We need a track-type electric linear actuator for our sofa beds and recliners: a motor-driven carriage that runs along a fixed track and moves the seat linkage. We sell under our own name and have the drives built under contract, 50,000 a year. They live in dry rooms, IP20. If a cable gets crushed in a customer's home, our service people should be able to swap it without opening the drive.

The carriage travels 370 mm, pushes 1,000 N and does 40 mm/s unloaded. It stops by itself at both ends and can drive away again. Let go of the handset and it stays put with 1,000 N on it, either way, without power. Duty is one minute on, eight off. The linkage carries the people; about 10 kg of it rests across the track. Leave at least 25 mm for fingers between the carriage and whatever stands at each end. You have 630 mm of length, 180 of width and 90 of height, cable not counted, and 2.5 kg.

It's fixed to the frame by M6 bolts from below; we'll drill to your pattern. Our two link plates are 20 mm high with their inner faces 89 mm apart. Each takes two 8 mm thread-forming screws, 21.5 mm apart and 34 mm above the frame. Our adapter gives 29 V DC, 5 A at most, through a two-pin DIN 41529 connector. The handset is ours too: it reverses the polarity itself and has a five-pin DIN 41524 plug with an 8 mm tail behind its shoulder. A tug on its cable mustn't pull that plug out.

**Design reasoning**

I start with the length. A limit switch opens about 5 mm before the slider has pressed it fully, and a loaded drive hardly runs on. Switches set for 370 mm would give it only about 360, so I set them for 380. With a slider 46 mm long and two finger gaps of 25 mm that needs 476 mm of open track. I take 483.5 mm, which leaves 28.5 mm at the gearbox and 29 mm at the far bracket. With a gearbox of 66.5 mm and a bracket of 17 mm the drive is 567 mm long.

A motor in line with the track would add its own 90 mm and bring the total to about 657 mm, over the limit. So the motor lies across the track and sticks out on one side. From the slider's far edge to the motor's nose that makes 158.5 mm.

**Moving 1,000 N along the track**

A toothed belt on a 20 mm pulley needs 10 N m at 38 rpm. From a motor of 3,750 rpm that is a ratio of 98, too much for one small gear stage. A lead screw does most of this reduction itself. With 8 mm of lead it turns at 300 rpm for 40 mm/s, and one worm stage of 12.5 is enough.

The screw is a bought, rolled Tr14 x 8 with two starts. At a nut friction of 0.12, 1,000 N takes 2.07 N m. Its longest part in compression, from bearing to nut, is 457 mm. With a 9.5 mm root it buckles at π² x 205,000 x 400 / 457² = 3,880 N. A 12 mm screw with the same thread depth would buckle at about 1,500 N, which is too close.

The worm has two starts, module 1.25 and a pitch diameter of 8.8 mm; the wheel has 25 teeth. Brake drag brings the wheel's torque to 2.2 N m, or 135 N on a radius of 16.3 mm. With 1.7 teeth in mesh, 9 mm wide, and a form factor of 0.37, the roots see 135 / 1.7 / (9 x 1.25 x 0.37) = 19 MPa. I allow 30 in acetal. The plastic teeth are 0.3 mm thicker than standard, at the expense of the steel worm.

The motor must give 2.2 / 12.5 = 0.18 N m, or 0.25 N m at a worm efficiency of 70%. I buy a wound armature for 0.32 N m and build it into a 50 mm steel can with two ferrite magnets. A 6901 bearing at the front takes the worm's 135 N both ways. The rear bearing floats on a wave spring, and a bush in the gearbox cover steadies the worm's free end.

**Staying put without power**

A screw with 4 mm of lead looks like the easy way to hold the load. But its slope is 0.106, and a well-greased nut can have a friction of 0.05, so it can still run back. It also takes 1.40 N m at 600 rpm, 88 W against 65 W for the coarse screw. A single-start worm would need 7,500 rpm and would leave the parked load on plastic teeth.

I keep both efficient and put a two-way wrap spring between wheel and screw. About six turns of 1.4 mm wire press outward in a fixed 25 mm drum with 126 N mm. A load on the slider turns a lug on the screw's hub against one end of the spring and spreads the coils. At a friction of 0.07 they hold 126 x (e^(0.07 x 36) − 1) = 1.4 N m. With the nut's friction at 0.05, 1,000 N feeds back 0.95 N m.

When the motor turns the wheel, a finger first winds the coils down, and the wheel then drives the lugs. Against a load, the drag cannot exceed 126 N mm, or 4 W. The price is about 0.5 mm of lost motion at the slider.

**A slider that reaches round its rail**

The rail is an extruded 6063-T6 channel, 34 x 17 mm, open below, with an extruded PVC cover under it. Between them runs a 3.5 mm slot on each side, too narrow for a finger. Roof and walls alone give the rail about 3,400 mm⁴, so 100 N at mid-span bends it by about 1 mm.

The slider is one acetal moulding. It straddles the rail, and two fins pass through the slots to a boss that is also the nut. A separate nut would add a joint in the load path; the price of one piece is that a worn nut means a new slider. The thread bears over 22 mm, about 415 mm², so 1,000 N gives 2.4 MPa.

The link plates pull at 44.5 mm from the axis, 500 N each, which bends the slider with 22 N m. Boss and fins carry much of this, so they run on 5 mm past both faces, hidden inside the rail. I estimate 43 MPa at the worst spot of the fins, against a yield of 65; creep under a parked load and fatigue are still to be worked out.

**Two halves round one bearing**

Thrust goes from the screw into a 6202: through hub and sleeve one way, through the end screw and its washer the other. The smaller 6201 has a static rating of about 3.1 kN, but with a bore of only 12 mm just a quarter of that is allowed along the axis, 775 N. The 6202 may take half of its 3.75 kN, or 1,875 N. Its inner ring asks for a shoulder of 19.2 mm, more than the wheel's seat of 16.4 mm. So the sleeve ends in a 19.4 mm collar, 2 mm thick, and the wheel's hub stops short of it. On the other side a hardened washer holds the ring; at 18 mm across it is too small and must grow to at least 19.2 mm. The gearbox parts along the screw's axis, so the whole track is laid into one half and the other closes over it. The bearing sits between 2 mm shoulders; around its 35 mm ring they shear at 1,000 / (π x 35 x 2) = 4.5 MPa.

Both halves and the end bracket are moulded in PA6-GF30, with draft on walls and ribs. The M6 bolts enter brass inserts whose flanges lie flush in the soles, so that they clamp metal on metal.

At 50,000 a year the other families follow the same line: plastics moulded, long sections extruded and sawn, motor end plates die-cast in zinc. Hub, sleeve and drum are pressed from steel powder, and the sleeve's seat and the drum's bore are ground. The worm shaft is turned and ground.

**Ends of travel and wiring**

Two normally closed switches sit on a strip inside the rail, in series in one core. A cam on the slider presses each by 2 mm. They open at 0.6 mm, which leaves 1.4 mm for all play. A diode across each lets the motor back out. As the handset reverses the polarity, no circuit board is needed. A thermal cut-out guards the motor.

The lead plugs into a socket at the end of the strip, and its flange is held to the bracket by two screws outside. At the handset's socket a hinged latch closes behind the plug.

**Putting it together**

The motor is built complete. Switch strip, slider, retaining plate and cover go onto the rail. The screw, with brake, wheel and bearing on it, is wound into the nut. The track is laid into the gearbox body, and the motor is twisted in so that its worm rolls into the wheel, then screwed on from inside. Then come grease, connectors, gearbox cover, bracket, lead, latch and label. Changing the motor means opening the gearbox.

**Against the brief**

- Travel 370 mm: met at nominal size. The switches open about 5 mm before each end, so a loaded drive does 380 − 2 x 5 = 370 mm. This is to be measured: 0.9 mm of play at the cam, whose ramp rises 3 mm in 8, shifts a stop by 2.4 mm, so the two stops together can cost up to 5 mm. The 370 mm is then missed: the switches must stand 5 mm further apart, 2.5 mm at each end, which still leaves 26 mm for fingers on this track.
- 1,000 N: the drive train has the margin by calculation, and the screw's bearing may take 1,875 N; the slider's fins and the gearbox's feet are to be tested.
- 40 mm/s unloaded: nominal at 3,750 rpm, with nothing spare for the brake's drag, so not shown; the winding must be matched to the measured speed. I expect about 32 mm/s at full load.
- Stops at both ends and drives away: met, with 1.4 mm at the switch for 0.9 mm of play.
- Holding 1,000 N both ways: 1.4 N m against 0.95; to be tested with the real grease. Lowering a load can put up to 30 W into the brake; how hot its drum gets must be calculated before release.
- Duty: at full load about 37 W is lost in the motor. In one minute that warms the 0.21 kg armature by some 25 K if none escapes. To be tested, as is the nut's wear.
- 10 kg across the track: met, about 1 mm, and 43 MPa in a rail that yields at about 170.
- Finger gaps: 28.5 and 29 mm at the ends of the 380 mm; how far an unloaded slider runs on is to be tested. More than 3.5 mm past them calls for a longer track.
- Size: met, 574 x 158.5 x 80.7 mm against 630 x 180 x 90, with the lead's strain relief counted.
- Mass: about 2.1 kg by estimate, against 2.5; to be weighed.
- 29 V, 5 A: about 4 A at full load by estimate; to be tested. Whether the adapter bears the higher starting current is a question for the buyer.
- Frame bolts, link plates and both connectors: met. Drill for M6 62.4 mm apart at the gearbox and 66.4 mm at the bracket, 550.5 mm between the pairs. The link holes are 21.5 mm apart and 34 mm up, in faces 89 mm apart.
- Handset plug: held by the latch; its hold against a tug is to be tested.
- Cable change from outside: met.
- IP20: met; the 3.5 mm slots keep out the 12 mm test finger. There are no seals, so it stays in dry rooms.
- 50,000 a year: the processes suit it; not costed.

design.py (build123d, millimetres) builds the pieces and their assembly, and ends with product, the parts list, where each made piece names the folder of its shop programs. Its other words: bodies: what moves as one, the first standing still; joins: how the copies of a body hold; joints: a tree, each at 0 in the pose drawn; holds_by: the pair that keeps a setting, or hand, or load; couples: gears, screws, belts and cables; followers: pushed along until they touch; springs: their two ends; cables: drawn only; order: each copy with the way it comes from, and how far; show: about six seconds of the product at work; stands: false if it is held, hung or bolted down; mounted: what a wall, door or bench holds; bends: pressed aside as the other moves; in_place: wound, tied or threaded where it sits; carries: the load of its use; yearly: how many are made in a year; spec: the ratings, loads, sizes and flows of such a product; drives: what moves each axis; tools: tool points with their payload; tolerances: datums, sizes and fits that matter, by piece. Part 1 of 3:

FILE: design.py
"""Track-type linear actuator for furniture: 29 V DC, 1,000 N, 40 mm/s, 370 mm stroke."""
import functools
import math

from build123d import *


# ---- Axes: x along the motor, y along the rail, z up from the soles
SCREW_Z = 30.5
CENTRES = 20.7  # worm to wheel
MOTOR_Y, MOTOR_Z = 29.5, SCREW_Z + CENTRES
STROKE, HOME = 370, -16  # from the slider as drawn; a finger's room of 28 is left at each end
RUN_ON = 5  # a switch opens this far before its end, and a loaded drive stops there
FULL_STROKE = STROKE + 2 * RUN_ON
FORCE, SPEED = 1000, 40  # N pushing; mm/s unloaded
DRAFT, FINE_DRAFT = 1, 0.6

# ---- Gearbox halves, parted on x = 0
BOX_HALF, BOX_LENGTH, BOX_BOTTOM, WALL = 21.5, 66.5, 4, 2.5
BOX_DRAFT, BOX_EDGE, DOME_R, ROOF_SLOPE = 3, 1.5, 29.5, 27
CHIN_R, HEEL_R, SHOULDER_R = 7, 4, 5
LIP_WIDTH, LIP_HEIGHT, LIP_PLAY = 1.2, 1.5, 0.15
COLLAR_FACE, COLLAR_BORE, COLLAR_TABS, TAB_WIDTH = 26, 52, (52, 78, 200, 320), 2
DIMPLE_X, DIMPLE_ANGLE, DIMPLE_D, DIMPLE_DEPTH = 6, 134, 1.8, 0.2
FOOT_IN, FOOT_OUT, FOOT_DEPTH, FOOT_HEIGHT, FOOT_EDGE = 12, 38.6, 18, 18, 1.2
FOOT_BEVEL, GUSSET_Y, GUSSET_TOP, FOOT_NOTCH = 2.5, 9, 23.5, (26, 13, 3.8)  # the notch: x and z of its point, and its floor
FOOT_BOLT_X, FOOT_BOLT_Y, FOOT_CORE = 31.2, 10, (24.2, 6, 14.8)  # M6 frame bolts; the coring: its outer x, and from y to y
INSERT_THREAD, INSERT_D, INSERT_LENGTH, INSERT_FLANGE, INSERT_HOLE = 6, 8, 12.7, (10.5, 1.2), 14.5  # M6 heat-set inserts
CASE_SCREWS = [(25.5, 75.5), (58.5, 61), (7.5, 53.5), (17.5, 55), (22, 10), (39.5, 10), (60.5, 10)]  # (y, z)
CASE_SCREW, CASE_SEAT = (3.9, 32), 18
BOSS_D, PAD_D, PAD_X, HEAD_ROOM, CASE_CLEAR, CASE_PILOT, PILOT_DEPTH = 7.6, 11.4, 15.8, 8.2, 4.3, 3.2, 18.5
RIB, CRADLE_RIB, CRADLE_SHOULDER, CRADLE_BORE = 1.8, 3.8, 2, 29
THRUST_RIBS = (20, 41)  # heights
GUARD_GAP = 7.7  # ribs that keep the wires off the worm
BUSH_BOSS_D, BUSH_D, BUSH_X, BUSH_LENGTH, BUSH_FLANGE, BUSH_KEY = 12, 8, 11, 7.5, (10.5, 1), 1.8

# ---- Rail, lower cover and switch strip; sections in (x, z)
RAIL_START, RAIL_END = 57, 556
RAIL_LENGTH, STRIP_PLAY = RAIL_END - RAIL_START, 1.6  # PVC grows more than the rail
RAIL_HALF, RAIL_TOP, RAIL_FOOT, RAIL_R, RAIL_WALL, RAIL_ROOF = 17, 53, 36, 5.5, 2.2, 2.6
GROOVES, GROOVE_DEPTH = [(-5.4, 2.4), (0, 4.8), (5.4, 2.4)], 0.8  # (middle, width)
PORTS = [(13.6, 39.1), (-13.6, 39.1), (-13, 48.6)]
PORT_D, PORT_R, PORT_MOUTH, RAIL_SCREW, RAIL_CLEAR = 2.8, 3.1, 1.7, (3.5, 16), 4
LEDGE = PORTS[0][1] + PORT_R
HOOK_X, HOOK_LOW, HOOK_TOP, HOOK = 12.1, 43.8, 46.5, 1.1
COVER_HALF, COVER_TOP, COVER_KNEE, COVER_BOTTOM, COVER_FLAT, COVER_WALL, COVER_LIP = 16.2, 32.5, 28, 17, 10.5, 1.7, 3.2
STRIP_Z, STRIP, STRIP_IN, STRIP_OUT, STRIP_LIP = LEDGE + 0.05, 1.2, -4.4, 14.6, 1.6
BACKSTOP_X, BACKSTOP_LOW = 5.8, 48.6  # rib under the roof that backs the switches
SHELF_X = 6  # the shelf keeps the strip from drooping onto the slider
RAIL_PLAY = 0.15

# ---- Retaining plate
PLATE_THICK, PLATE_BOTTOM, PLATE_TOP, PLATE_R, PLATE_BORE, SPIGOT = 3.5, 13.5, 56, 5, 15.5, 4
WIRE_SLOT, WIRE_SLOT_AT = (9, 4.6), (9.8, 47.5)
TONGUE = (16, 2)

# ---- End bracket
BRACKET_Y, BRACKET_DEPTH, BRACKET_HALF, BRACKET_TOP, BRACKET_R = 550, 17, 21.5, 56, 3
LEG_IN, LEG_OUT, LEG_TOP, LEG_R, FLARE_R, ARCH_TOP, ARCH_R = 24.5, 42, 22.5, 3.5, 15, 14.4, 6
BRACKET_WALL, BRACKET_FLOOR, LEG_WEB, POCKET_DEPTH = 2.8, 3, 2.2, 4
LEG_POCKETS = [(29.6, 7, 6, 9), (37.2, 7, 5.6, 9), (29.6, 16.6, 6, 6.2), (37.2, 16.4, 5.6, 5.8), (22.4, 19.4, 4.4, 5), (22, 26, 3.6, 4.6)]  # (x, z, wide, high)
LEG_BOLT_X, LEG_BOLT_Y, LEG_CORE_X = 33.2, 10.5, 38.5  # M6 frame bolts
TIP_BOSS_D, TIP_BORE, TIP_FLOOR = 13, 8.4, 2.5
RELIEF_SEAT, RELIEF_BOSS, RELIEF_WINDOW, RELIEF_PILOT = 13.5, (19.2, 8.6), (7.4, 4.8), 2.4

# ---- Slider; heights from the screw's axis
SLIDER_Y, SLIDER_LENGTH, SLIDER_HALF = 134, 46, 46.5
CROWN, WING_TOP, WING_BOTTOM, SKIRT_BOTTOM, SKIRT_IN = 27.5, 17, -13, -5.5, 17.8
SLIDER_PLAY, SLEEVE, SLIDER_RIB, SLIDER_RIBS = 0.25, 2.7, 2.6, 5
CHANNEL_DEPTH, CHANNEL_LIP, SIDE_PAD, SPINE_X = 2, 3, 3, 14
FIN_LOW, FIN_TOP = COVER_TOP - SCREW_Z + 0.3, RAIL_FOOT - SCREW_Z - SLIDER_PLAY
LINK_Z, LINK_PILOT, LINK_BOSS, LINK_DEPTH = 3.5, 6.6, 14, 24.5  # 8 mm thread-forming screws
LINK_Y = SLIDER_PITCH = (SLIDER_LENGTH - 3) / (SLIDER_RIBS - 1)
NUT_LENGTH, NUT_BOSS_D, NUT_MOUTH, NUT_LEAD_IN = 25, 20, 15, 1.5
# Boss and fins carry the wings' bending, most of it at their ends, so they run on past the sleeve inside the rail.
NUT_OVERHANG, FIN_RUN_OUT = 5, (14.5, 10.5)  # the fins' reach from the axis at the sleeve's face and at the boss's end
FIN_ROOT_R, FIN_UNDER_R = 2.5, 1  # above and below a fin, where it meets the boss
NUT_END = SLIDER_LENGTH / 2 + NUT_OVERHANG
CAM_BACK, CAM_FACE, CAM_LOW, CAM_TOP, CAM_RAMP, CAM_RISE, CAM_STEM, CAM_ROOT = -9.4, -5.4, 11, 18.3, 8, 3, 2.4, 9.5

# ---- Lead screw Tr14 x 8 P4 and its hub, measured along y
THREAD_D, THREAD_PITCH, THREAD_STARTS, THREAD_ROOT, THREAD_PLAY, THREAD_ANGLE = 14, 4, 2, 9.5, 0.2, 30
LEAD = THREAD_PITCH * THREAD_STARTS
THREAD_START, THREAD_LEADS = 46, 62
THREAD_END = THREAD_START + THREAD_LEADS * LEAD
BEARING_Y, MAIN_BEARING = 8, (15, 35, 11, 21.7)  # 6202: bore, outside, width, inner ring
SCREW_START, STUB_D, STUB_FLAT, STUB_PLAY, TIP_D, SCREW_END = 9.6, 9, 3.7, 0.1, 8, 562
SLEEVE_START, HUB_START, SEAT_D, SHOULDER_D = 8.3, 21, 16.4, 19.4  # the last two are the wheel's seat and the bearing's shoulder; a 6202 asks for 19.2
END_SCREW, END_WASHER, END_THREAD, END_DRILL = (5, 16), (5.3, 18, 2), 16, 20

# ---- Worm and wheel, right-handed, greased for life
# 1,000 N takes 2.2 N m at the wheel, or 135 N on its teeth: 19 MPa at their roots with 1.7 teeth in mesh, 24 at the peak; acetal bears 30.
MODULE, TEETH, WORM_STARTS, WORM_PITCH_D, PRESSURE = 1.25, 25, 2, 8.8, 20
BACKLASH, THICKEN = 0.2, 0.3  # both come off the steel worm; the plastic teeth gain the second
HELIX = math.degrees(math.asin(WORM_STARTS * MODULE / WORM_PITCH_D))
WORM_LEAD = WORM_STARTS * math.pi * MODULE / math.cos(math.radians(HELIX))
WORM_D, WORM_ROOT = WORM_PITCH_D + 2 * MODULE, WORM_PITCH_D - 2.5 * MODULE
WHEEL_PITCH_D = TEETH * MODULE / math.cos(math.radians(HELIX))
WHEEL_D, WHEEL_WIDTH, WHEEL_WEB, RIM_BORE = WHEEL_PITCH_D + 2 * MODULE, 9, 3.5, 25.6
HUB_D, HUB_NOSE, HUB_BACK, HUB_FRONT, WHEEL_BORE, WHEEL_PLAY = 21.6, (18.4, 0.6), -8.3, 5.8, 16.5, 0.2

# ---- Two-way wrap spring brake between wheel and screw, greased for life
# The spring turns with the screw, and presses outward on a fixed drum with 126 N mm. One lug of the hub stands between its tangs.
# A load, pushing or pulling, turns that lug against a tang and spreads the coils: they hold 1.4 N m at a friction of 0.07, and more above it.
# The motor, either way, turns a finger of the wheel against a tang's other side and winds the coils down: the drag is 126 N mm at most, at any friction (4 W).
LUGS, LUG_START, LUG_HALF, LOST_MOTION, FINGER_HALF, TANG_ANGLE = 3, 28.7, 14, 12, 18, 27.5  # the last four in degrees; each tang has about 9 of play to lug and finger
DRUM_START, DRUM_FLOOR, DRUM_END, DRUM_BORE, DRUM_D, DRUM_LIP = 35.4, 46.2, 47.7, 25, 28.4, 19
EAR_START, EAR_R, EAR_WIDTH, DRUM_PLAY = 39.4, 17.5, 5, 0.1
BRAKE_Y, BRAKE_WIRE, BRAKE_TURNS, BRAKE_PITCH, BRAKE_FREE, HOOK_R = 36.5, 1.4, 6, 1.45, 80, 2.1  # free, it is wound 80 degrees less
TANG_LEAN, TANG_LENGTH = 10, 0.6  # each tang leans away from the lug, which so bears on the bend and not on the tip

# ---- Motor; its own z runs along x from the gearbox's side face
CAN_D, FLANGE, CAN_LENGTH, KEY = 50, 2, 74.5, (4, 1.5)
CAN_WALL = 3  # carries the magnets' flux from pole to pole at under 1.7 T
CAN_BORE, CAN_END = CAN_D - 2 * CAN_WALL, FLANGE + CAN_LENGTH
REGISTER_D, FRONT_REGISTER, REAR_REGISTER, REGISTER_LEAD_IN = 46.4, 18, 3, 0.4  # the front one is deep enough to take the brush gear
SPIGOT_D, SPIGOT_WALL, SPIGOT_HEIGHT = REGISTER_D - 0.12, 1.6, 2.5
REAR_BOSS, NOSE_D, NOSE_HEIGHT, NOSE_WALL = (21, 4), 17, 8, 2
VENT_R, VENT_D, VENT_ANGLES, VENT_SLOT = 21, 3, (55, 150, 235, 330), (2, 7)
TIE_R, TIE_ANGLES, TIE_BOLT, TIE_RECESS, TIE_CLEAR, TIE_POST = 19.5, (90, 270), (3, 70), (6.6, 2), 3.4, 13
# The front bearing takes the worm's thrust of 135 N both ways: it sits between collar and snap ring, and between shoulder and rolled rim.
FRONT_BEARING, FRONT_BEARING_Z = (12, 24, 6, 15.8), 2  # 6901
SNAP_RING, SNAP_GROOVE, LAND_D = (11.4, 14.4, 1), 1.1, 11.9
SEAT_RIM, SEAT_LIP = (1, 0.8), 0.8  # the rim as cast, wide and high, and how far it covers the ring once rolled
FRONT_RELIEF_Z = FRONT_BEARING_Z - 0.8  # clears the inner ring
# The rear bearing floats on its wave spring, which presses with 15 to 33 N over the 0.9 either way by which the motor's lengths may stray.
REAR_BEARING, REAR_BEARING_Z, WAVE_WASHER = (6, 15, 5, 8.9), 73.8, (11.5, 14.5, 2.7)  # 696
PILOT_D, PILOT_PLAY, PILOT_HEIGHT, PILOT_BORE, FRONT_BOSS_D, HOLDER_Z = 20, 0.1, 2.3, 16, 27, 9
PILOT_LIP_D, PILOT_LIP, PILOT_LIP_BORE = 24, 1.4, 13  # keeps the gears' grease from the motor
MOUNT_R, MOUNT_ANGLES, MOUNT_SCREW, MOUNT_CLEAR = 17, (125, 355), (4, 10), 4.5
HOLDER_ANGLES, HOLDER_SCREW = (170, 325), (3, 8)
BRUSH_TURN = 30  # from the magnets' middle; the coils are hooked to the commutator one bar round, which keeps the brushes neutral
TUBE_R, TUBE_ANGLE, TUBE_D, TUBE_BORE, TUBE_HOLE = 17.8, 58, 6.4, 4.2, 7  # way of the leads
HOLDER_D, HOLDER_BORE, HOLDER_THICK = 45, 19, 2
BRUSH, BRUSH_PLAY, TUNNEL_WALL, TUNNEL_END = (7, 5, 6), 0.15, 1.5, 22  # radial, wide, along the shaft
PIGTAIL_D, PIGTAIL_R, PIGTAIL_SLOT = 0.8, 13.8, 1.6
TERMINAL_R, TERMINAL, TERMINAL_EYE = 19.6, (1, 4.8, 15), 2.4
TERMINAL_HEAD, TERMINAL_TAIL, TERMINAL_STAKED, TERMINAL_PLAY = 7, 2, 6.4, 0.2
BRUSH_SPRING = dict(wire=0.3, outer=4, active_coils=5, free_length=9)
MAGNET_BORE, MAGNET_ARC, MAGNET_LENGTH = 35.2, 130, 42
STACK_D, STACK_Z, STACK_LENGTH, SLOTS, SLOT_ROOT, SLOT_TOP, TOOTH, SLOT_MOUTH = 34, 31, 34, 12, 8, 15.4, 2.4, 1.8
COMMUTATOR_D, COMMUTATOR_Z, RISER, WINDING_HEAD = 16, 10.5, (19, 19.5, 22), (29, 7)
SHAFT_D, SHAFT_COLLAR, WORM_TIP_D, WORM_TIP, WORM_FROM, WORM_TO, WORM_NECK = 8, 14, 5, -39, -31, -12.5, -5.5
BEARING_FIT, REAR_FIT, STACK_FIT = 0.01, 0.008, 0.04  # interference on the diameter; the bearings' seats are m5
LABEL_Z, LABEL_WIDTH, LABEL_ANGLES, LABEL_THICK, LABEL_R = 14, 37.5, (-6, 154), 0.2, 2

# ---- Limit switches
SWITCH, LUG_Y, LUG = (10, 20, 6.4), 8.1, (4.4, 0.5, 2.8)
EYELET_D, EYELET_WALL, EYELET_HEAD, EYELET_HOLE = 2.3, 0.25, (3.6, 0.3), 2.35
SWITCH_HOLES = [(2, -4.75), (2, 4.75)]  # 9.5 apart, as on any subminiature switch
# The contact opens at 0.6, which leaves 1.4 to spare; backstop, rail, slider, cam and switch together stray by 0.9 at the worst.
BUTTON_D, BUTTON_Y, BUTTON_LENGTH, BUTTON_TRAVEL, BUTTON_RESERVE = 3, -2.5, 7, 2, 0.9
SWITCH_X, SWITCH_Z = 0.6, STRIP_Z + STRIP + SWITCH[2] / 2
TRIP = SLIDER_LENGTH / 2 - CAM_RAMP - 1  # from the slider's middle to a button that it has just pressed
SWITCH_YS = (SLIDER_Y + HOME - TRIP - BUTTON_Y, SLIDER_Y + HOME + FULL_STROKE + TRIP - BUTTON_Y)
DIODE, DIODE_X = (5.4, 7.5, 1.2), SWITCH_X + 8.4

# ---- The lead's plug, with its flange and strain relief, and its socket on the switch strip
INLET_LENGTH, INLET_DEPTH, INLET_PIN, INLET_PINS, INLET_TAILS = 18, 8.6, 1.6, 3.2, 6
INLET_HOLES = [(0, -6.4), (0, -2.2)]
INLET_MOUTH = RAIL_END - STRIP_PLAY / 2
INLET_Y = INLET_MOUTH - INLET_LENGTH / 2
RELIEF_NOSE, RELIEF_KEY, RELIEF_ENTERS, RELIEF_FLANGE, RELIEF_TAIL = (6.6, 4), 1.2, 7, (19, 8, 2.5), 8
RELIEF_SCREW, RELIEF_SCREW_X, RELIEF_CLEAR = (2.9, 9.5), 6.6, 3.4
RELIEF_Y = BRACKET_Y + RELIEF_SEAT
RELIEF_SCREWS = [(SWITCH_X + way * RELIEF_SCREW_X, SWITCH_Z) for way in (1, -1)]

# ---- Lead, plug, socket and latch
LEAD_D, WIRE_D, MOTOR_WIRE_D = 4.2, 1.7, 1.5
PLUG, PLUG_AT, PLUG_HEADING = (35, 12, 9), (115, 351), -105
SOCKET_AT, SOCKET_HEADING, SOCKET_ROLL, SOCKET_HALF, SOCKET_BACK, SOCKET_MOUTH, SOCKET_TAIL = (150.5, 321, 10.4), -55, 11, 8.3, 14, 19, 30
LATCH_HEIGHT, LATCH_WALL, LATCH_PIN, LATCH_OFFSET, LATCH_OPEN = 20.2, 1.6, 6, 4.5, 38
LATCH_ARM, LATCH_CLAW, LATCH_LENGTH, LATCH_BACK_FROM, LATCH_EAR = 21, 30.5, 40, 10, 6
LATCH_REACH = (7, 1.5, 8.5, 8.5)  # from the pin: arm, notch and claw toward the socket, finger lug away from it
LATCH_EYE, LATCH_THROAT = 8.2, 7  # the fork snaps over the 8 mm tail of the handset's plug, behind its shoulder
NUB_AT, NUB_D, NUB_CATCH = (6.5, -2.6), 2.4, 0.35  # a nub inside each ear drops into a dimple of the socket
SOCKET_CORNERS = (3, 7.5)  # at its back and at its mouth
LATCH_BACK = SOCKET_HALF - LATCH_OFFSET + 0.03
LATCH_HEEL = LATCH_BACK + LATCH_WALL
LATCH_SWING = int(180 - LATCH_OPEN - math.degrees(math.asin(LATCH_BACK / math.hypot(LATCH_BACK_FROM, LATCH_HEEL)) + math.atan2(LATCH_HEEL, LATCH_BACK_FROM)))
BULLET, BULLETS = (3.6, 18), [(-1, 41, 63.5), (-1, 43, 67.2)]

CUT = Mode.SUBTRACT
ON_BASE = (Align.CENTER, Align.CENTER, Align.MIN)


def tan(degrees):
    return math.tan(math.radians(degrees))


def polar(r, degrees):
    return r * math.cos(math.radians(degrees)), r * math.sin(math.radians(degrees))


def across_x(x):
    """Sketch plane with (y, z), facing +x."""
    return Plane.YZ.offset(x)


def across_y(y):
    """Sketch plane with (x, z), facing -y."""
    return Plane.XZ.offset(-y)


def level(z):
    return Plane.XY.offset(z)


def disc(plane, d, *centres):
    with BuildSketch(plane) as s:
        with Locations(*(centres or [(0, 0)])):
            Circle(d / 2)
    return s.sketch


def panel(plane, u0, u1, v0, v1, r=0):
    with BuildSketch(plane) as s:
        with Locations(((u0 + u1) / 2, (v0 + v1) / 2)):
            if r:
                RectangleRounded(abs(u1 - u0), abs(v1 - v0), r)
            else:
                Rectangle(abs(u1 - u0), abs(v1 - v0))
    return s.sketch


def outline(plane, corners):
    """A polygon through (u, v) or (u, v, corner radius)."""
    turn = sum(a[0] * b[1] - b[0] * a[1] for a, b in zip(corners, corners[1:] + corners[:1]))
    with BuildSketch(plane) as s:
        Polygon(*[c[:2] for c in (corners if turn > 0 else corners[::-1])], align=None)
        for u, v, r in [c for c in corners if len(c) > 2 and c[2]]:
            fillet(s.vertices().sort_by_distance((u, v, 0))[0], r)
    return s.sketch


def both_sides(half):
    return half + [(-c[0], *c[1:]) for c in half[::-1]]


def turned(profile, mode=Mode.ADD):
    """Revolves (radius, z) corners about z."""
    return revolve(outline(Plane.XZ, profile), Axis.Z, mode=mode)


def sector(plane, r, half, count, turn=0):
    """Evenly spaced sectors, each half degrees to either side of its middle."""
    with BuildSketch(plane) as s:
        for k in range(count):
            middle = turn + 360 * k / count
            with BuildLine():
                ThreePointArc(polar(r, middle - half), polar(r, middle), polar(r, middle + half))
                Polyline(polar(r, middle + half), polar(r / 2, middle + half), polar(r / 2, middle - half), polar(r, middle - half))
            make_face()
    return s.sketch


def insert_room(x, y):
    """The tapered hole for a frame insert, from the sole up."""
    (flange_d, flange), r = INSERT_FLANGE, INSERT_D / 2
    with BuildPart() as room:
        turned([(0, 0), (flange_d / 2 + 0.3, 0), (flange_d / 2 + 0.1, flange), (r, flange), (r - (INSERT_HOLE - flange) * tan(FINE_DRAFT), INSERT_HOLE), (0, INSERT_HOLE)])
    return Pos(x, y) * room.part


def helical_groove(r_floor, r_mouth, floor_width, flank, lead):
    """One turn of a right-handed groove about z, centred on +x at z = 0."""
    mouth_width = floor_width + 2 * abs(r_mouth - r_floor) * tan(flank)
    with BuildPart() as groove:
        section = outline(Plane.XZ, [(r_floor, -floor_width / 2), (r_mouth, -mouth_width / 2), (r_mouth, mouth_width / 2), (r_floor, floor_width / 2)])
        sweep(section, path=Edge.make_helix(lead, lead, r_floor), is_frenet=True)
    return groove.part


# ---------------------------------------------------------------- gearbox

def gearbox_outline(x, inset=0):
    """The side view at x: a dome round the motor, and a roof that slopes down to the rail."""
    inset += abs(x) * tan(BOX_DRAFT)
    dome, back = DOME_R - inset, BOX_LENGTH - inset
    apex = MOTOR_Z + dome * tan(45 + ROOF_SLOPE / 2)
    return outline(across_x(x), [
        (inset, BOX_BOTTOM + inset, CHIN_R - inset), (back, BOX_BOTTOM + inset, max(HEEL_R - inset, 0.8)),
        (back, apex - (back - inset) * tan(ROOF_SLOPE), SHOULDER_R - inset), (inset, apex, dome)])


def rail_envelope(y, play, lean=0):
    """What rail and lower cover fill together; lean opens top and bottom toward x = 0."""
    top, bottom, rise = RAIL_TOP + play, COVER_BOTTOM - play, COVER_FLAT * tan(lean)
    side = [(COVER_FLAT + play / 2, bottom), (COVER_HALF + play, COVER_KNEE - play / 2), (COVER_HALF + play, COVER_TOP), (RAIL_HALF + play, RAIL_FOOT - 1), (RAIL_HALF + play, top - rise / 2, RAIL_R)]
    corners = both_sides(side)
    return outline(across_y(y), [(0, bottom - rise), *side, (0, top + rise * 1.2), *corners[len(side):]] if lean else corners)


def on_motor(r, degrees):
    u, v = polar(r, degrees)
    return MOTOR_Y + u, MOTOR_Z + v


@functools.cache
def gearbox_skin(side):
    """The solid outside of one half: side 1 carries the motor, side -1 is the cover."""
    with BuildPart() as skin:
        loft([gearbox_outline(0), gearbox_outline(side * BOX_HALF)], ruled=True)
        fillet(skin.faces().sort_by(Axis.X)[-1 if side > 0 else 0].edges(), BOX_EDGE)
        # Foot, flush with the front wall
        with BuildPart(mode=Mode.PRIVATE) as foot:
            lean, tip = FOOT_OUT * tan(BOX_DRAFT), side * FOOT_OUT
            extrude(outline(level(0), [(0, 0), (tip, lean), (tip, FOOT_DEPTH - lean / 2), (0, FOOT_DEPTH)]), FOOT_HEIGHT + lean)
            extrude(outline(across_y(0), [(0, 0), (tip, 0), (tip, FOOT_HEIGHT - FOOT_BEVEL), (tip - side * FOOT_BEVEL, FOOT_HEIGHT), (0, FOOT_HEIGHT + lean / 2)]), -FOOT_DEPTH, mode=Mode.INTERSECT)
            end = foot.faces().sort_by(Axis.X)[-1 if side > 0 else 0]
            chamfer(end.edges().sort_by(Axis.Z)[1:3], FOOT_EDGE)
            extrude(panel(level(0), -FOOT_IN, FOOT_IN, -FOOT_DEPTH, 2 * FOOT_DEPTH), 2 * FOOT_HEIGHT, taper=2, mode=CUT)
        add(foot.part)
        # Gusset from the foot's top to the side wall
        loft([panel(across_x(side * x), GUSSET_Y - half, GUSSET_Y + half, FOOT_HEIGHT - 1, top)
              for x, half, top in ((BOX_HALF - 0.5, RIB / 2 + 0.2, GUSSET_TOP), (FOOT_OUT - FOOT_BEVEL - 0.5, RIB / 2, FOOT_HEIGHT + 0.3))], ruled=True)
        if side > 0:
            # Collar round the motor, with four centring tabs
            start = BOX_HALF - 2 * BOX_EDGE
            extrude(disc(across_x(start), 2 * (DOME_R - start * tan(BOX_DRAFT)) - 0.2, on_motor(0, 0)), COLLAR_FACE - start, taper=BOX_DRAFT)
            fillet(skin.edges().filter_by(GeomType.CIRCLE).filter_by_position(Axis.X, COLLAR_FACE - 0.01, COLLAR_FACE + 0.01), 0.8)
            with BuildPart(mode=Mode.PRIVATE) as recess:
                extrude(disc(across_x(BOX_HALF), COLLAR_BORE, on_motor(0, 0)), COLLAR_FACE - BOX_HALF, taper=-DRAFT)
                tabs = [on_motor(CAN_D / 2 + 0.25 + TAB_WIDTH / 2, a) for a in COLLAR_TABS]
                extrude(disc(across_x(BOX_HALF), TAB_WIDTH, *tabs), COLLAR_FACE - BOX_HALF, taper=DRAFT, mode=CUT)
                extrude(disc(across_x(BOX_HALF), PILOT_D + PILOT_PLAY, on_motor(0, 0)), -WALL)
            add(recess.part, mode=CUT)
        else:
            # Room for the screw heads; those at the rim are open to it
            extrude(disc(across_x(-CASE_SEAT), HEAD_ROOM, *CASE_SCREWS), -WALL * 2, taper=-DRAFT, mode=CUT)
            for y, z in CASE_SCREWS:
                way = 1 if z > MOTOR_Z + DOME_R - HEAD_ROOM else -1 if z < BOX_BOTTOM + HEAD_ROOM else 0
                if way:
                    extrude(panel(across_x(-CASE_SEAT), y - HEAD_ROOM / 2 + 0.1, y + HEAD_ROOM / 2 - 0.1, z, z + way * HEAD_ROOM), -WALL * 2, taper=-DRAFT, mode=CUT)
        floor = on_motor(DOME_R - DIMPLE_X * tan(BOX_DRAFT) - DIMPLE_DEPTH, DIMPLE_ANGLE)
        extrude(disc(Plane((side * DIMPLE_X, *floor), z_dir=(0, *polar(1, DIMPLE_ANGLE))), DIMPLE_D / 2), 0.5, taper=-65, mode=CUT)
    return skin.part


@functools.cache
def foot_pockets(side):
    """The notch beside the side wall, open in front, and the insert's hole and the coring, open below."""
    (notch_x, notch_z, floor), (outer, near, far) = FOOT_NOTCH, FOOT_CORE
    with BuildPart() as front:
        notch = [(BOX_HALF + 0.3, FOOT_HEIGHT + 1), (notch_x - 0.8, notch_z), (notch_x - 0.2, notch_z), (notch_x, FOOT_HEIGHT + 1)]
        extrude(outline(across_y(floor), [(side * x, z) for x, z in notch]), 2 * FOOT_DEPTH, taper=-2 * DRAFT)
    with BuildPart() as below:
        add(insert_room(side * FOOT_BOLT_X, FOOT_BOLT_Y))
        extrude(panel(level(0), side * (FOOT_IN + WALL), side * (outer - 0.5), floor + 0.6, far - 1, 0.8), BOX_BOTTOM + 0.6, taper=DRAFT)
        extrude(panel(level(0), side * (BOX_HALF - 0.3), side * outer, near, far, 0.6), FOOT_HEIGHT - WALL, taper=FINE_DRAFT)
    return front.part, below.part


def gearbox_room(side):
    """The hollow of one half, less its bosses and ribs."""
    deep, bearing_end = BOX_HALF - WALL, BEARING_Y + MAIN_BEARING[2]
    plate_back = RAIL_START - PLATE_THICK
    _, (back_y, back_z), (_, front_z), (mid_y, _), *_, (heel_y, heel_z) = CASE_SCREWS
    guard_y, guard_z = MOTOR_Y + GUARD_GAP, MOTOR_Z + GUARD_GAP
    drum_back, slot = DRUM_END + 0.4, EAR_WIDTH / 2 + 0.35
    ribs = [
        (BEARING_Y - CRADLE_SHOULDER, BEARING_Y - CRADLE_SHOULDER + CRADLE_RIB, 0, front_z),  # bearing cradle
        (bearing_end + CRADLE_SHOULDER - CRADLE_RIB, bearing_end + CRADLE_SHOULDER, 0, guard_z + RIB - 0.4),
        *[(0, BEARING_Y - 1, z - RIB / 2, z + RIB / 2) for z in THRUST_RIBS],
        (0, mid_y, front_z - 0.2, front_z + RIB - 0.2), (back_y, BOX_LENGTH, back_z - RIB / 2, back_z + RIB / 2), (heel_y, BOX_LENGTH, 0, heel_z + 2.6),
        *[(y - 2.6, y + 2.6, 0, z) for y, z in CASE_SCREWS[-3:]],
        (mid_y + 2, guard_y + RIB, guard_z - 0.3, guard_z + RIB - 0.3), (guard_y, guard_y + RIB - 0.1, 0, guard_z + 1),  # wire guard, which also carries the brake's drum
        *[(guard_y + 1, drum_back + 1, SCREW_Z + way * slot, SCREW_Z + way * (slot + RIB)) for way in (1, -1)],  # pocket for the drum's ear
        (drum_back, drum_back + RIB, SCREW_Z - slot - RIB - 0.2, SCREW_Z + slot + RIB + 0.2),
        (plate_back - 0.25 - RIB, plate_back - 0.25, 0, COVER_BOTTOM), (plate_back - 0.25 - RIB, plate_back - 0.25, RAIL_TOP - 0.5, 2 * MOTOR_Z),  # groove for the retaining plate
        (RAIL_START + 0.25, RAIL_START + 0.25 + RIB, 0, 2 * MOTOR_Z)]
    with BuildPart() as room:
        loft([gearbox_outline(0, WALL), gearbox_outline(side * deep, WALL)], ruled=True)
        fillet(room.faces().sort_by(Axis.X)[-1 if side > 0 else 0].edges(), 0.7)
        extrude(disc(across_x(0), BOSS_D, *CASE_SCREWS), side * BOX_HALF, taper=-FINE_DRAFT, mode=CUT)
        for rib in ribs:
            extrude(panel(across_x(0), *rib), side * BOX_HALF, taper=-FINE_DRAFT, mode=CUT)
        if side > 0:
            extrude(disc(across_x(deep - PILOT_LIP), PILOT_LIP_D, on_motor(0, 0)), WALL, taper=-DRAFT, mode=CUT)
        else:
            for centre in CASE_SCREWS:
                extrude(disc(across_x(-PAD_X), PAD_D, centre), -2 * WALL, taper=-DRAFT, mode=CUT)
            extrude(disc(across_x(-BUSH_X), BUSH_BOSS_D, on_motor(0, 0)), BUSH_X - BOX_HALF, taper=-DRAFT, mode=CUT)
    return room.part


def bearing_seat():
    """Seat of the 6202, between two shoulders that touch its outer ring only."""
    _, d, width, _ = MAIN_BEARING
    lean, y0, y1 = d / 2 * tan(FINE_DRAFT), BEARING_Y - 0.02, BEARING_Y + width + 0.02
    with BuildPart() as seat:
        extrude(disc(across_y(0), d + 0.04, (0, SCREW_Z)), -MOTOR_Y)
        shoulders = [(0, y0 - lean), (d, y0 + lean), (d, y1 - lean), (0, y1 + lean), (-d, y1 - lean), (-d, y0 + lean)]
        extrude(outline(level(0), shoulders), 2 * SCREW_Z, mode=Mode.INTERSECT)
        extrude(disc(across_y(BEARING_Y - CRADLE_SHOULDER - 0.5), CRADLE_BORE, (0, SCREW_Z)), -(width + 2 * CRADLE_SHOULDER + 1))
    return seat.part


def lip(inset, width, height):
    with BuildPart() as ring:
        extrude(gearbox_outline(0, inset), -height)
        extrude(gearbox_outline(0, inset + width), -height, mode=CUT)
    return ring.part


def gearbox_half(side):
    with BuildPart() as half:
        add(gearbox_skin(side))
        add(gearbox_room(side), mode=CUT)
        add(foot_pockets(side), mode=CUT)
        add(bearing_seat(), mode=CUT)
        extrude(disc(across_y(DRUM_START), DRUM_D + 2 * DRUM_PLAY, (0, SCREW_Z)), DRUM_START - DRUM_END - RIB - 1, mode=CUT)
        if side > 0:
            add(lip(WALL - LIP_WIDTH, LIP_WIDTH, LIP_HEIGHT))
        else:
            add(lip(WALL - LIP_WIDTH - LIP_PLAY, LIP_WIDTH + 3 * LIP_PLAY, LIP_HEIGHT + 2 * LIP_PLAY), mode=CUT)
        extrude(rail_envelope(RAIL_START - 0.2, RAIL_PLAY, FINE_DRAFT), RAIL_START - BOX_LENGTH - 1, mode=CUT)
    return half.part


def make_gearbox_body():
    with BuildPart() as body:
        add(gearbox_half(1))
        extrude(disc(across_x(0), CASE_PILOT + 0.1, *CASE_SCREWS), PILOT_DEPTH, taper=FINE_DRAFT, mode=CUT)
        # Motor seat: the worm, two screws and the way of the leads
        inside = across_x(BOX_HALF - WALL)
        extrude(disc(inside, PILOT_LIP_BORE, on_motor(0, 0)), -PILOT_LIP, mode=CUT)
        extrude(disc(inside, MOUNT_CLEAR, *[on_motor(MOUNT_R, a) for a in MOUNT_ANGLES]), WALL, mode=CUT)
        extrude(disc(inside, TUBE_HOLE, on_motor(TUBE_R, TUBE_ANGLE)), WALL, mode=CUT)
    return body.part


def make_gearbox_cover():
    with BuildPart() as cover:
        add(gearbox_half(-1))
        extrude(disc(across_x(-CASE_SEAT), CASE_CLEAR, *CASE_SCREWS), CASE_SEAT, taper=-FINE_DRAFT, mode=CUT)
        extrude(disc(across_x(-BUSH_X), BUSH_D, on_motor(0, 0)), BUSH_X - BOX_HALF + WALL, mode=CUT)
        keyway = panel(across_x(-BUSH_X - BUSH_LENGTH), MOTOR_Y - BUSH_KEY / 2, MOTOR_Y + BUSH_KEY / 2, MOTOR_Z, MOTOR_Z + BUSH_BOSS_D / 2 + 0.5)
        extrude(keyway, BUSH_LENGTH, taper=-FINE_DRAFT, mode=CUT)
    return cover.part


def make_worm_bush():
    """Steadies the worm's tip. It floats in its seat, keyed, and is captive behind the worm."""
    (flange_d, flange), bore, r = BUSH_FLANGE, WORM_TIP_D / 2 + 0.1, BUSH_D / 2 - 0.1
    with BuildPart() as bush:
        turned([(bore, -BUSH_LENGTH), (r - 0.3, -BUSH_LENGTH), (r, 0.6 - BUSH_LENGTH), (r, 0), (flange_d / 2, 0), (flange_d / 2, flange), (bore + 0.4, flange), (bore, flange - 0.4)])
        extrude(panel(level(0), 0.1 - BUSH_KEY / 2, BUSH_KEY / 2 - 0.1, r - 0.6, flange_d / 2 - 0.2), 1 - BUSH_LENGTH, taper=FINE_DRAFT)
    return bush.part


# ---------------------------------------------------------------- rail

def rail_section():
    inner, roof = RAIL_HALF - RAIL_WALL, RAIL_TOP - RAIL_ROOF
    (port_x, _), _, (top_x, top_z) = PORTS
    with BuildSketch() as s:
        add(outline(Plane.XY, both_sides([(RAIL_HALF, RAIL_FOOT, 0.6), (RAIL_HALF, RAIL_TOP, RAIL_R)])))
        add(outline(Plane.XY, both_sides([(inner, RAIL_FOOT), (inner, roof, RAIL_R - RAIL_WALL)])), mode=CUT)
        for x, width in GROOVES:
            add(panel(Plane.XY, x - width / 2, x + width / 2, RAIL_TOP - GROOVE_DEPTH, RAIL_TOP + 1, 0.4), mode=CUT)
        # Screw ports, the hook and shelf that hold the switch strip, and the switches' backstop
        for way in (1, -1):
            add(outline(Plane.XY, [(way * (port_x - PORT_R), RAIL_FOOT, 0.6), (way * (inner + 1), RAIL_FOOT), (way * (inner + 1), LEDGE), (way * (port_x - PORT_R), LEDGE, 1)]))
        add(outline(Plane.XY, [(-inner - 0.5, top_z - PORT_R), (top_x + PORT_R, top_z - PORT_R, 1), (top_x + PORT_R, roof + 0.5), (top_x, roof + 0.5), (-inner - 0.5, top_z)]))
        add(outline(Plane.XY, [(HOOK_X, HOOK_LOW, 0.4), (HOOK_X + HOOK, HOOK_LOW, 0.4), (HOOK_X + HOOK, HOOK_TOP - HOOK), (inner + 1, HOOK_TOP - HOOK), (inner + 1, HOOK_TOP), (HOOK_X, HOOK_TOP, 0.6)]))
        add(outline(Plane.XY, [(SHELF_X, LEDGE - HOOK, 0.5), (port_x, LEDGE - HOOK), (port_x, LEDGE), (SHELF_X, LEDGE, 0.4)]))
        add(panel(Plane.XY, BACKSTOP_X, BACKSTOP_X + HOOK, BACKSTOP_LOW, roof + 1, 0.4))
        for x, z in PORTS:
            add(disc(Plane.XY, PORT_D, (x, z)), mode=CUT)
            add(panel(Plane.XY, x, x - math.copysign(PORT_R + 1, x), z - PORT_MOUTH / 2, z + PORT_MOUTH / 2), mode=CUT)
    return s.sketch


def cover_section():
    slant = math.atan2(COVER_HALF - COVER_FLAT, COVER_KNEE - COVER_BOTTOM)
    knee, heel = COVER_WALL * math.tan(slant / 2), COVER_WALL * math.tan(math.pi / 4 - slant / 2)
    inner, lip_x = COVER_HALF - COVER_WALL, COVER_HALF - COVER_LIP
    half = [(COVER_FLAT, COVER_BOTTOM, 2), (COVER_HALF, COVER_KNEE, 2), (COVER_HALF, COVER_TOP, 1), (lip_x, COVER_TOP, 0.5), (lip_x, COVER_TOP - COVER_WALL, 0.5),
            (inner, COVER_TOP - COVER_WALL, 0.5), (inner, COVER_KNEE + knee, 0.8), (COVER_FLAT - heel, COVER_BOTTOM + COVER_WALL, 0.8)]
    return outline(Plane.XY, both_sides(half))


def strip_section():
    top = STRIP_Z + STRIP
    return outline(Plane.XY, [(STRIP_IN, STRIP_Z), (STRIP_OUT, STRIP_Z), (STRIP_OUT, top + STRIP_LIP), (STRIP_OUT - STRIP, top + STRIP_LIP), (STRIP_OUT - STRIP, top), (STRIP_IN, top)])


def make_rail():
    with BuildPart() as rail:
        extrude(Plane.XZ * rail_section(), -RAIL_LENGTH)
    return rail.part


def make_lower_cover():
    with BuildPart() as cover:
        extrude(Plane.XZ * cover_section(), -(RAIL_LENGTH - STRIP_PLAY))
    return cover.part


STRIP_Y = RAIL_START + STRIP_PLAY / 2
EYELETS = [(SWITCH_X + u, y + v) for y, holes in zip((*SWITCH_YS, INLET_Y), (SWITCH_HOLES, SWITCH_HOLES, INLET_HOLES)) for u, v in holes]
STRIP_HOLES = [(x, y - STRIP_Y) for x, y in EYELETS]


def make_switch_strip():
    with BuildPart() as strip:
        extrude(Plane.XZ * strip_section(), -(RAIL_LENGTH - STRIP_PLAY))
        extrude(disc(level(STRIP_Z), EYELET_HOLE, *STRIP_HOLES), STRIP, mode=CUT)
    return strip.part


def cover_keys(y, length, reach):
    """Two keys in the slots and a tongue on the lower cover's floor, which hold it off the rail."""
    floor = COVER_BOTTOM + COVER_WALL + RAIL_PLAY
    for way in (1, -1):
        keys = panel(across_y(y), way * (COVER_HALF - COVER_LIP), way * (RAIL_HALF + reach), COVER_TOP + RAIL_PLAY, RAIL_FOOT - 0.05)
        extrude(keys, length, taper=2 * DRAFT)
    extrude(panel(across_y(y), -TONGUE[0] / 2, TONGUE[0] / 2, floor, floor + TONGUE[1]), length, taper=2 * DRAFT)


def make_retaining_plate():
    """Screwed to the rail's end and caught in the gearbox."""
    with BuildPart() as plate:
        extrude(panel(across_y(0), -RAIL_HALF - 0.3, RAIL_HALF + 0.3, PLATE_BOTTOM, PLATE_TOP, PLATE_R), PLATE_THICK, taper=DRAFT)
        cover_keys(0, -SPIGOT, -0.8)
        with BuildSketch(across_y(0)) as holes:
            with Locations((0, SCREW_Z)):
                Circle(PLATE_BORE / 2)
            with Locations(*PORTS):
                Circle(RAIL_CLEAR / 2)
            with Locations(WIRE_SLOT_AT):
                SlotOverall(*WIRE_SLOT)
        extrude(amount=PLATE_THICK, taper=DRAFT, mode=CUT)
    return plate.part


# ---------------------------------------------------------------- end bracket

def bracket_outline(y):
    i = y * tan(DRAFT)
    sole = y * tan(FINE_DRAFT)
    return outline(across_y(y), both_sides([
        (LEG_IN + i, ARCH_TOP + i, ARCH_R + i), (LEG_IN + i, sole, 0.8), (LEG_OUT - i, sole, 0.8), (LEG_OUT - i, LEG_TOP - i, LEG_R - i),
        (BRACKET_HALF - i, LEG_TOP - i, FLARE_R + i), (BRACKET_HALF - i, BRACKET_TOP - i, BRACKET_R - i)]))


def at_relief(y, size, r):
    return panel(across_y(y), SWITCH_X - size[0] / 2, SWITCH_X + size[0] / 2, SWITCH_Z - size[1] / 2, SWITCH_Z + size[1] / 2, r)


@functools.cache
def bracket_skin():
    """The bracket as its back shows it: solid but for the pockets behind."""
    socket = RAIL_END - BRACKET_Y
    floor, inner = socket + BRACKET_FLOOR, BRACKET_HALF - BRACKET_WALL
    with BuildPart() as skin:
        loft([bracket_outline(0), bracket_outline(BRACKET_DEPTH)], ruled=True)
        with BuildPart(mode=Mode.PRIVATE) as back:
            extrude(panel(across_y(floor), -inner + 0.3, inner - 0.3, ARCH_TOP + BRACKET_WALL, BRACKET_TOP - BRACKET_WALL, 1.5), -BRACKET_DEPTH, taper=-DRAFT)
            extrude(disc(across_y(BRACKET_DEPTH), TIP_BOSS_D, (0, SCREW_Z)), BRACKET_DEPTH - socket, taper=-DRAFT, mode=CUT)
            extrude(at_relief(RELIEF_SEAT, RELIEF_BOSS, 2.5), RELIEF_SEAT - socket, taper=-DRAFT, mode=CUT)
            extrude(panel(across_y(BRACKET_DEPTH), -LEG_IN, LEG_IN, SCREW_Z - RIB / 2, SCREW_Z + RIB / 2), BRACKET_DEPTH - socket, taper=-DRAFT, mode=CUT)
            extrude(panel(across_y(BRACKET_DEPTH), -RIB / 2, RIB / 2, 0, SCREW_Z), BRACKET_DEPTH - socket, taper=-DRAFT, mode=CUT)
        add(back.part & Pos(0, BRACKET_DEPTH / 2) * Box(2 * LEG_OUT, BRACKET_DEPTH, 3 * BRACKET_TOP, mode=Mode.PRIVATE), mode=CUT)
        for way in (1, -1):
            corner = [(COVER_FLAT + 2.6, ARCH_TOP + BRACKET_WALL + 0.1, 0.6), (inner - 0.5, ARCH_TOP + BRACKET_WALL + 0.1, 1.4), (inner - 0.5, COVER_KNEE - 0.6, 0.6)]
            extrude(outline(across_y(BRACKET_WALL), [(way * c[0], *c[1:]) for c in corner]), -BRACKET_DEPTH, taper=-FINE_DRAFT, mode=CUT)
            # Each leg is cored out above its insert
            low, top = ARCH_TOP + BRACKET_WALL, LEG_TOP - BRACKET_WALL
            leg = [(LEG_CORE_X, low, 0.8), (LEG_CORE_X, top, 0.8), (LEG_IN + 3, top + 1.2), (BRACKET_HALF - 0.3, SCREW_Z - 1, 0.5), (BRACKET_HALF - 0.3, low, 0.8),
                   (LEG_IN - 2, low), (LEG_IN + 2.4, low - 5, 0.8), (LEG_IN + 3.6, low)]
            extrude(outline(across_y(POCKET_DEPTH + LEG_WEB), [(way * c[0], *c[1:]) for c in leg]), -BRACKET_DEPTH, taper=-DRAFT, mode=CUT)
        extrude(at_relief(socket, RELIEF_WINDOW, 0.6), socket - RELIEF_SEAT, taper=-2 * DRAFT, mode=CUT)
        extrude(disc(across_y(RELIEF_SEAT), RELIEF_PILOT + 0.1, *RELIEF_SCREWS), RELIEF_SEAT - socket, taper=FINE_DRAFT, mode=CUT)
    return skin.part


def make_end_bracket():
    socket = RAIL_END - BRACKET_Y
    with BuildPart() as bracket:
        add(bracket_skin())
        extrude(rail_envelope(socket, RAIL_PLAY), socket, taper=-DRAFT, mode=CUT)
        for x, z, wide, high in LEG_POCKETS:
            for way in (1, -1):
                extrude(panel(across_y(0), way * x - wide / 2, way * x + wide / 2, z - high / 2, z + high / 2, 0.6), -POCKET_DEPTH, taper=2 * DRAFT, mode=CUT)
        # Keys, the bush for the screw's tip, and holes for screws and inserts
        cover_keys(socket, SPIGOT, 1)
        extrude(disc(across_y(socket), TIP_BOSS_D, (0, SCREW_Z)), SPIGOT, taper=DRAFT)
        extrude(disc(across_y(BRACKET_DEPTH - TIP_FLOOR), TIP_BORE - 0.1, (0, SCREW_Z)), BRACKET_DEPTH, taper=-FINE_DRAFT, mode=CUT)
        extrude(disc(across_y(socket), RAIL_CLEAR, *PORTS), -BRACKET_FLOOR, mode=CUT)
        add([insert_room(way * LEG_BOLT_X, LEG_BOLT_Y) for way in (1, -1)], mode=CUT)
    return bracket.part


# ---------------------------------------------------------------- slider

@functools.cache
def slider_window():
    """The rail's way through the slider, less the nut's boss and the cam that trips the switches."""
    end, half, top = SLIDER_LENGTH / 2, RAIL_HALF + SLIDER_PLAY - 0.05, RAIL_TOP - SCREW_Z + SLIDER_PLAY - 0.05
    flat, lean = end - CAM_RAMP, tan(FINE_DRAFT)

    def cam(y, rise):
        return panel(across_y(y), CAM_BACK + y * lean, CAM_FACE + (flat - y) * lean - rise, CAM_LOW + y * lean, CAM_TOP - y * lean)

    with BuildPart() as window:
        with BuildSketch(across_y(0)) as way:
            add(outline(Plane.XY, both_sides([(half, FIN_TOP), (half, top, RAIL_R)])))
            Circle(NUT_BOSS_D / 2, mode=CUT)
            fillet(way.vertices().group_by(Axis.Y)[0].sort_by(Axis.X)[1:3], FIN_ROOT_R)
        extrude(amount=-NUT_END, taper=-FINE_DRAFT)
        loft([cam(0, 0), cam(flat, 0), cam(end, CAM_RISE)], ruled=True, mode=CUT)
        extrude(panel(across_y(0), CAM_FACE - CAM_STEM, CAM_FACE, 0, CAM_LOW + 1), -flat, taper=FINE_DRAFT, mode=CUT)
        # The stem's root runs into the boss at 45 degrees
        root = [(CAM_FACE - 1, FIN_TOP), (CAM_FACE + CAM_ROOT - FIN_TOP, FIN_TOP), (CAM_FACE - 1, CAM_ROOT + 1)]
        extrude(outline(across_y(0), root), -flat, taper=FINE_DRAFT, mode=CUT)
        mirror(about=Plane.XZ)
    return window.part


def link_holes():
    with BuildPart() as holes:
        extrude(disc(across_x(SLIDER_HALF - CHANNEL_DEPTH), LINK_PILOT + 0.2, (-LINK_Y, LINK_Z), (LINK_Y, LINK_Z)), -LINK_DEPTH, taper=FINE_DRAFT)
        extrude(panel(across_x(SLIDER_HALF - CHANNEL_DEPTH), -SLIDER_LENGTH, SLIDER_LENGTH, WING_BOTTOM + CHANNEL_LIP, WING_TOP - CHANNEL_LIP), CHANNEL_DEPTH, taper=-20)
        mirror(about=Plane.YZ)
    return holes.part

@functools.cache
def slider_blank():
    """The slider with its nut's boss still solid."""
    end, pad = SLIDER_LENGTH / 2, SLIDER_HALF - CHANNEL_DEPTH - SIDE_PAD
    sleeve_x, sleeve_top = RAIL_HALF + SLIDER_PLAY + SLEEVE, RAIL_TOP - SCREW_Z + SLIDER_PLAY + SLEEVE
    boss, lean = NUT_BOSS_D / 2 - end * tan(FINE_DRAFT), tan(DRAFT)
    with BuildPart() as slider:
        # A crowned saddle, with the nut's boss hanging between its skirts
        with BuildSketch(Plane.XZ) as saddle:
            with BuildLine():
                ThreePointArc((SLIDER_HALF, WING_TOP), (0, CROWN), (-SLIDER_HALF, WING_TOP))
                under = [(SLIDER_HALF, WING_TOP), (SLIDER_HALF, WING_BOTTOM), (pad, WING_BOTTOM), (SKIRT_IN, SKIRT_BOTTOM), (SKIRT_IN - 8 * lean, FIN_LOW), (boss + 0.1, FIN_LOW), (boss, 0)]
                Polyline(*under)
                Polyline(*[(-x, z) for x, z in under])
                ThreePointArc((boss, 0), (0, -boss + 0.1), (-boss, 0))
            make_face()
            fillet(saddle.vertices().sort_by_distance((0, FIN_LOW, 0))[:2], FIN_UNDER_R)
        extrude(amount=end, both=True)
        # The ends of boss and fins; the rail's way trims their tops
        for way in (1, -1):
            extrude(disc(across_y(way * end), 2 * boss - 0.1, (0, 0.1)), -way * NUT_OVERHANG, taper=FINE_DRAFT)
            loft([panel(across_y(way * y), -reach, reach, FIN_LOW + (y - end) * lean, FIN_TOP + FIN_ROOT_R) for y, reach in zip((end, NUT_END), FIN_RUN_OUT)], ruled=True)
        # Pockets between the ribs, above and below the web; two spines along the crown part them
        with BuildPart(mode=Mode.PRIVATE) as pockets:
            width = SLIDER_PITCH - SLIDER_RIB
            for k in range(SLIDER_RIBS - 1):
                y = (k - (SLIDER_RIBS - 2) / 2) * SLIDER_PITCH
                extrude(panel(level(FIN_TOP), -pad, pad, y - width / 2 + 0.2, y + width / 2 - 0.2, 1), CROWN, taper=-FINE_DRAFT)
                for way in (1, -1):
                    extrude(panel(level(FIN_LOW), way * (SKIRT_IN + SLEEVE), way * (pad - 0.3), y - width / 2 + 0.2, y + width / 2 - 0.2, 1), WING_BOTTOM - 4, taper=-FINE_DRAFT)
            extrude(outline(Plane.XZ, both_sides([(sleeve_x + 0.4, FIN_TOP - 1), (sleeve_x, sleeve_top, RAIL_R + SLEEVE)])), SLIDER_LENGTH, both=True, mode=CUT)
            for way in (1, -1):
                extrude(panel(level(FIN_TOP), way * SPINE_X - SLIDER_RIB / 2 - 0.3, way * SPINE_X + SLIDER_RIB / 2 + 0.3, -SLIDER_LENGTH, SLIDER_LENGTH), CROWN, taper=FINE_DRAFT, mode=CUT)
                extrude(disc(across_x(way * SLIDER_HALF), LINK_BOSS, (-LINK_Y, LINK_Z), (LINK_Y, LINK_Z)), -way * (SLIDER_HALF - SKIRT_IN), mode=CUT)
        add(pockets.part, mode=CUT)
        add(slider_window(), mode=CUT)
        add(link_holes(), mode=CUT)
    return slider.part


NUT_BORE, NUT_ROOT = THREAD_D - THREAD_PITCH, THREAD_D + 0.5
SCREW_TIP = THREAD_PITCH / 2 - (THREAD_D - THREAD_PITCH / 2 - THREAD_ROOT) * tan(THREAD_ANGLE / 2)
NUT_TIP = THREAD_PITCH / 2 + THREAD_PLAY - (NUT_ROOT - THREAD_D + THREAD_PITCH / 2) * tan(THREAD_ANGLE / 2)
NUT_TURN = 360 * (SLIDER_Y - NUT_END - THREAD_START + THREAD_PITCH / 2) / LEAD % 360
NUT_PLACE = Plane((0, -NUT_END, 0), x_dir=(0, 0, 1), z_dir=(0, 1, 0)).location * Rot(0, 0, NUT_TURN)


def nut_sink(bore):
    """The depth at which a countersink of the nut meets a bore."""
    return NUT_LEAD_IN * (NUT_MOUTH - bore) / (NUT_MOUTH - NUT_BORE)


def nut_bore(near_d, far_d):
    """The bore through the nut, countersunk at both ends: the screw's tip finds it, and the thread starts and ends blunt. Behind it the boss is hollow."""
    length = 2 * NUT_END
    with BuildPart() as bore:
        turned([(0, 0), (NUT_MOUTH / 2, 0), (near_d / 2, nut_sink(near_d)), (far_d / 2, NUT_LENGTH - nut_sink(far_d)), (NUT_MOUTH / 2, NUT_LENGTH),
                (NUT_MOUTH / 2 + (length - NUT_LENGTH) * tan(FINE_DRAFT), length), (0, length)])
    return NUT_PLACE * bore.part


def make_slider():
    groove = helical_groove(NUT_ROOT / 2, NUT_BORE / 2 - 0.2, NUT_TIP, THREAD_ANGLE / 2, LEAD)
    with BuildPart() as slider:
        add(slider_blank())
        add(nut_bore(NUT_BORE, NUT_BORE), mode=CUT)
        with Locations(*[NUT_PLACE * Pos(0, 0, k * THREAD_PITCH) for k in range(-THREAD_STARTS - 1, NUT_LENGTH // THREAD_PITCH + 1)]):
            add(groove, mode=CUT)
    return slider.part


# ---------------------------------------------------------------- drive train

def screw_thread():
    """One lead of the trapezoidal thread, repeated along the screw."""
    groove = helical_groove(THREAD_ROOT / 2, THREAD_D / 2 + 0.2, SCREW_TIP, THREAD_ANGLE / 2, LEAD)
    with BuildPart() as one:
        Cylinder(THREAD_D / 2, LEAD, align=ON_BASE)
        with Locations(*[(0, 0, k * THREAD_PITCH) for k in range(-THREAD_STARTS, THREAD_STARTS + 1)]):
            add(groove, mode=CUT)
    first, last = one.faces().filter_by(GeomType.PLANE).sort_by(Axis.Z)
    flanks = one.faces().filter_by(GeomType.PLANE, reverse=True)
    places = [Pos(0, 0, THREAD_START + k * LEAD) for k in range(THREAD_LEADS)]
    return Solid(Shell([places[0] * first, places[-1] * last, *[place * face for place in places for face in flanks]]))


def stub_section(z, play=0):
    """The screw's drive end, with its flat toward +x."""
    with BuildSketch(level(z)) as s:
        Circle((STUB_D - play) / 2)
        with Locations((STUB_FLAT - play / 2, 0)):
            Rectangle(STUB_D, STUB_D, align=(Align.MIN, Align.CENTER), mode=CUT)
    return s.sketch


def make_lead_screw():
    with BuildPart() as stub:
        extrude(stub_section(SCREW_START, STUB_PLAY), THREAD_START - SCREW_START)
        chamfer(stub.faces().sort_by(Axis.Z)[0].edges(), 0.4)
        tap = END_SCREW[0] / 2
        turned([(0, SCREW_START), (tap, SCREW_START), (tap, SCREW_START + END_THREAD), (tap - 0.4, SCREW_START + END_THREAD), (tap - 0.4, SCREW_START + END_DRILL), (0, SCREW_START + END_DRILL + 1.3)], CUT)
    with BuildPart() as tip:
        turned([(0, THREAD_END), (TIP_D / 2, THREAD_END), (TIP_D / 2, SCREW_END - 0.8), (TIP_D / 2 - 0.8, SCREW_END), (0, SCREW_END)])
    with BuildPart() as screw:
        add([screw_thread(), stub.part, tip.part])
    return screw.part


SHOULDER_Y = BEARING_Y + MAIN_BEARING[2]


def sleeve_seat(stock=0):
    """(radius, z) of the bearing's seat; stock is left on it to grind."""
    r = (MAIN_BEARING[0] + BEARING_FIT) / 2 + stock
    return [*([(r, SLEEVE_START)] if stock else [(r - 0.15, SLEEVE_START), (r, SLEEVE_START + 0.6)]), (r, SHOULDER_Y)]


def make_bearing_sleeve(stock=0):
    """Carries the 6202. The end screw clamps bearing, sleeve and hub against the end of the thread."""
    with BuildPart() as sleeve:
        turned([(STUB_D / 2, SLEEVE_START), *sleeve_seat(stock), (SHOULDER_D / 2, SHOULDER_Y), (SHOULDER_D / 2, HUB_START), (STUB_D / 2, HUB_START)])
    return sleeve.part


def make_screw_hub():
    """Sits on the screw's flat and carries the wheel, which drives its lugs."""
    with BuildPart() as hub:
        extrude(disc(level(HUB_START), SEAT_D), THREAD_START - HUB_START)
        extrude(sector(level(LUG_START), HUB_D / 2, LUG_HALF, LUGS), THREAD_START - LUG_START)
        extrude(stub_section(HUB_START), THREAD_START - HUB_START, mode=CUT)
    return hub.part


def drum_ears(z):
    return panel(level(z), -EAR_WIDTH / 2, EAR_WIDTH / 2, -EAR_R, EAR_R, 0.8)


def make_brake_drum(stock=0):
    """Two ears hold it in the gearbox; its lip keeps the spring in. Stock is left in the bore, to grind."""
    bore, lip = DRUM_BORE / 2 - stock, DRUM_LIP / 2
    with BuildPart() as drum:
        extrude(disc(level(DRUM_START), DRUM_D), DRUM_END - DRUM_START)
        extrude(drum_ears(EAR_START), DRUM_END - EAR_START)
        turned([(0, DRUM_START), (bore + stock + 0.3, DRUM_START), (bore, DRUM_START + stock + 0.3), (bore, DRUM_FLOOR), (lip, DRUM_FLOOR), (lip, DRUM_END), (0, DRUM_END)], CUT)
    return drum.part


COIL_R = (DRUM_BORE - BRAKE_WIRE) / 2
HOOK_LEAD = math.degrees(math.asin(HOOK_R / (COIL_R - HOOK_R)))  # from a tang to where the coil begins
HOOK_BEND, TANG_HEADING = 90 + HOOK_LEAD + TANG_LEAN, TANG_ANGLE - TANG_LEAN
BRAKE_WRAP = 360 * BRAKE_TURNS - 2 * (TANG_ANGLE + HOOK_LEAD)


def tang_ends(way):
    """The tip of a tang, and the point at which it begins to curve."""
    root = Vector(polar(COIL_R - HOOK_R, way * (TANG_ANGLE + HOOK_LEAD))) + Vector(polar(HOOK_R, way * (TANG_HEADING - 90)))
    return root - Vector(polar(TANG_LENGTH, way * TANG_HEADING)), root
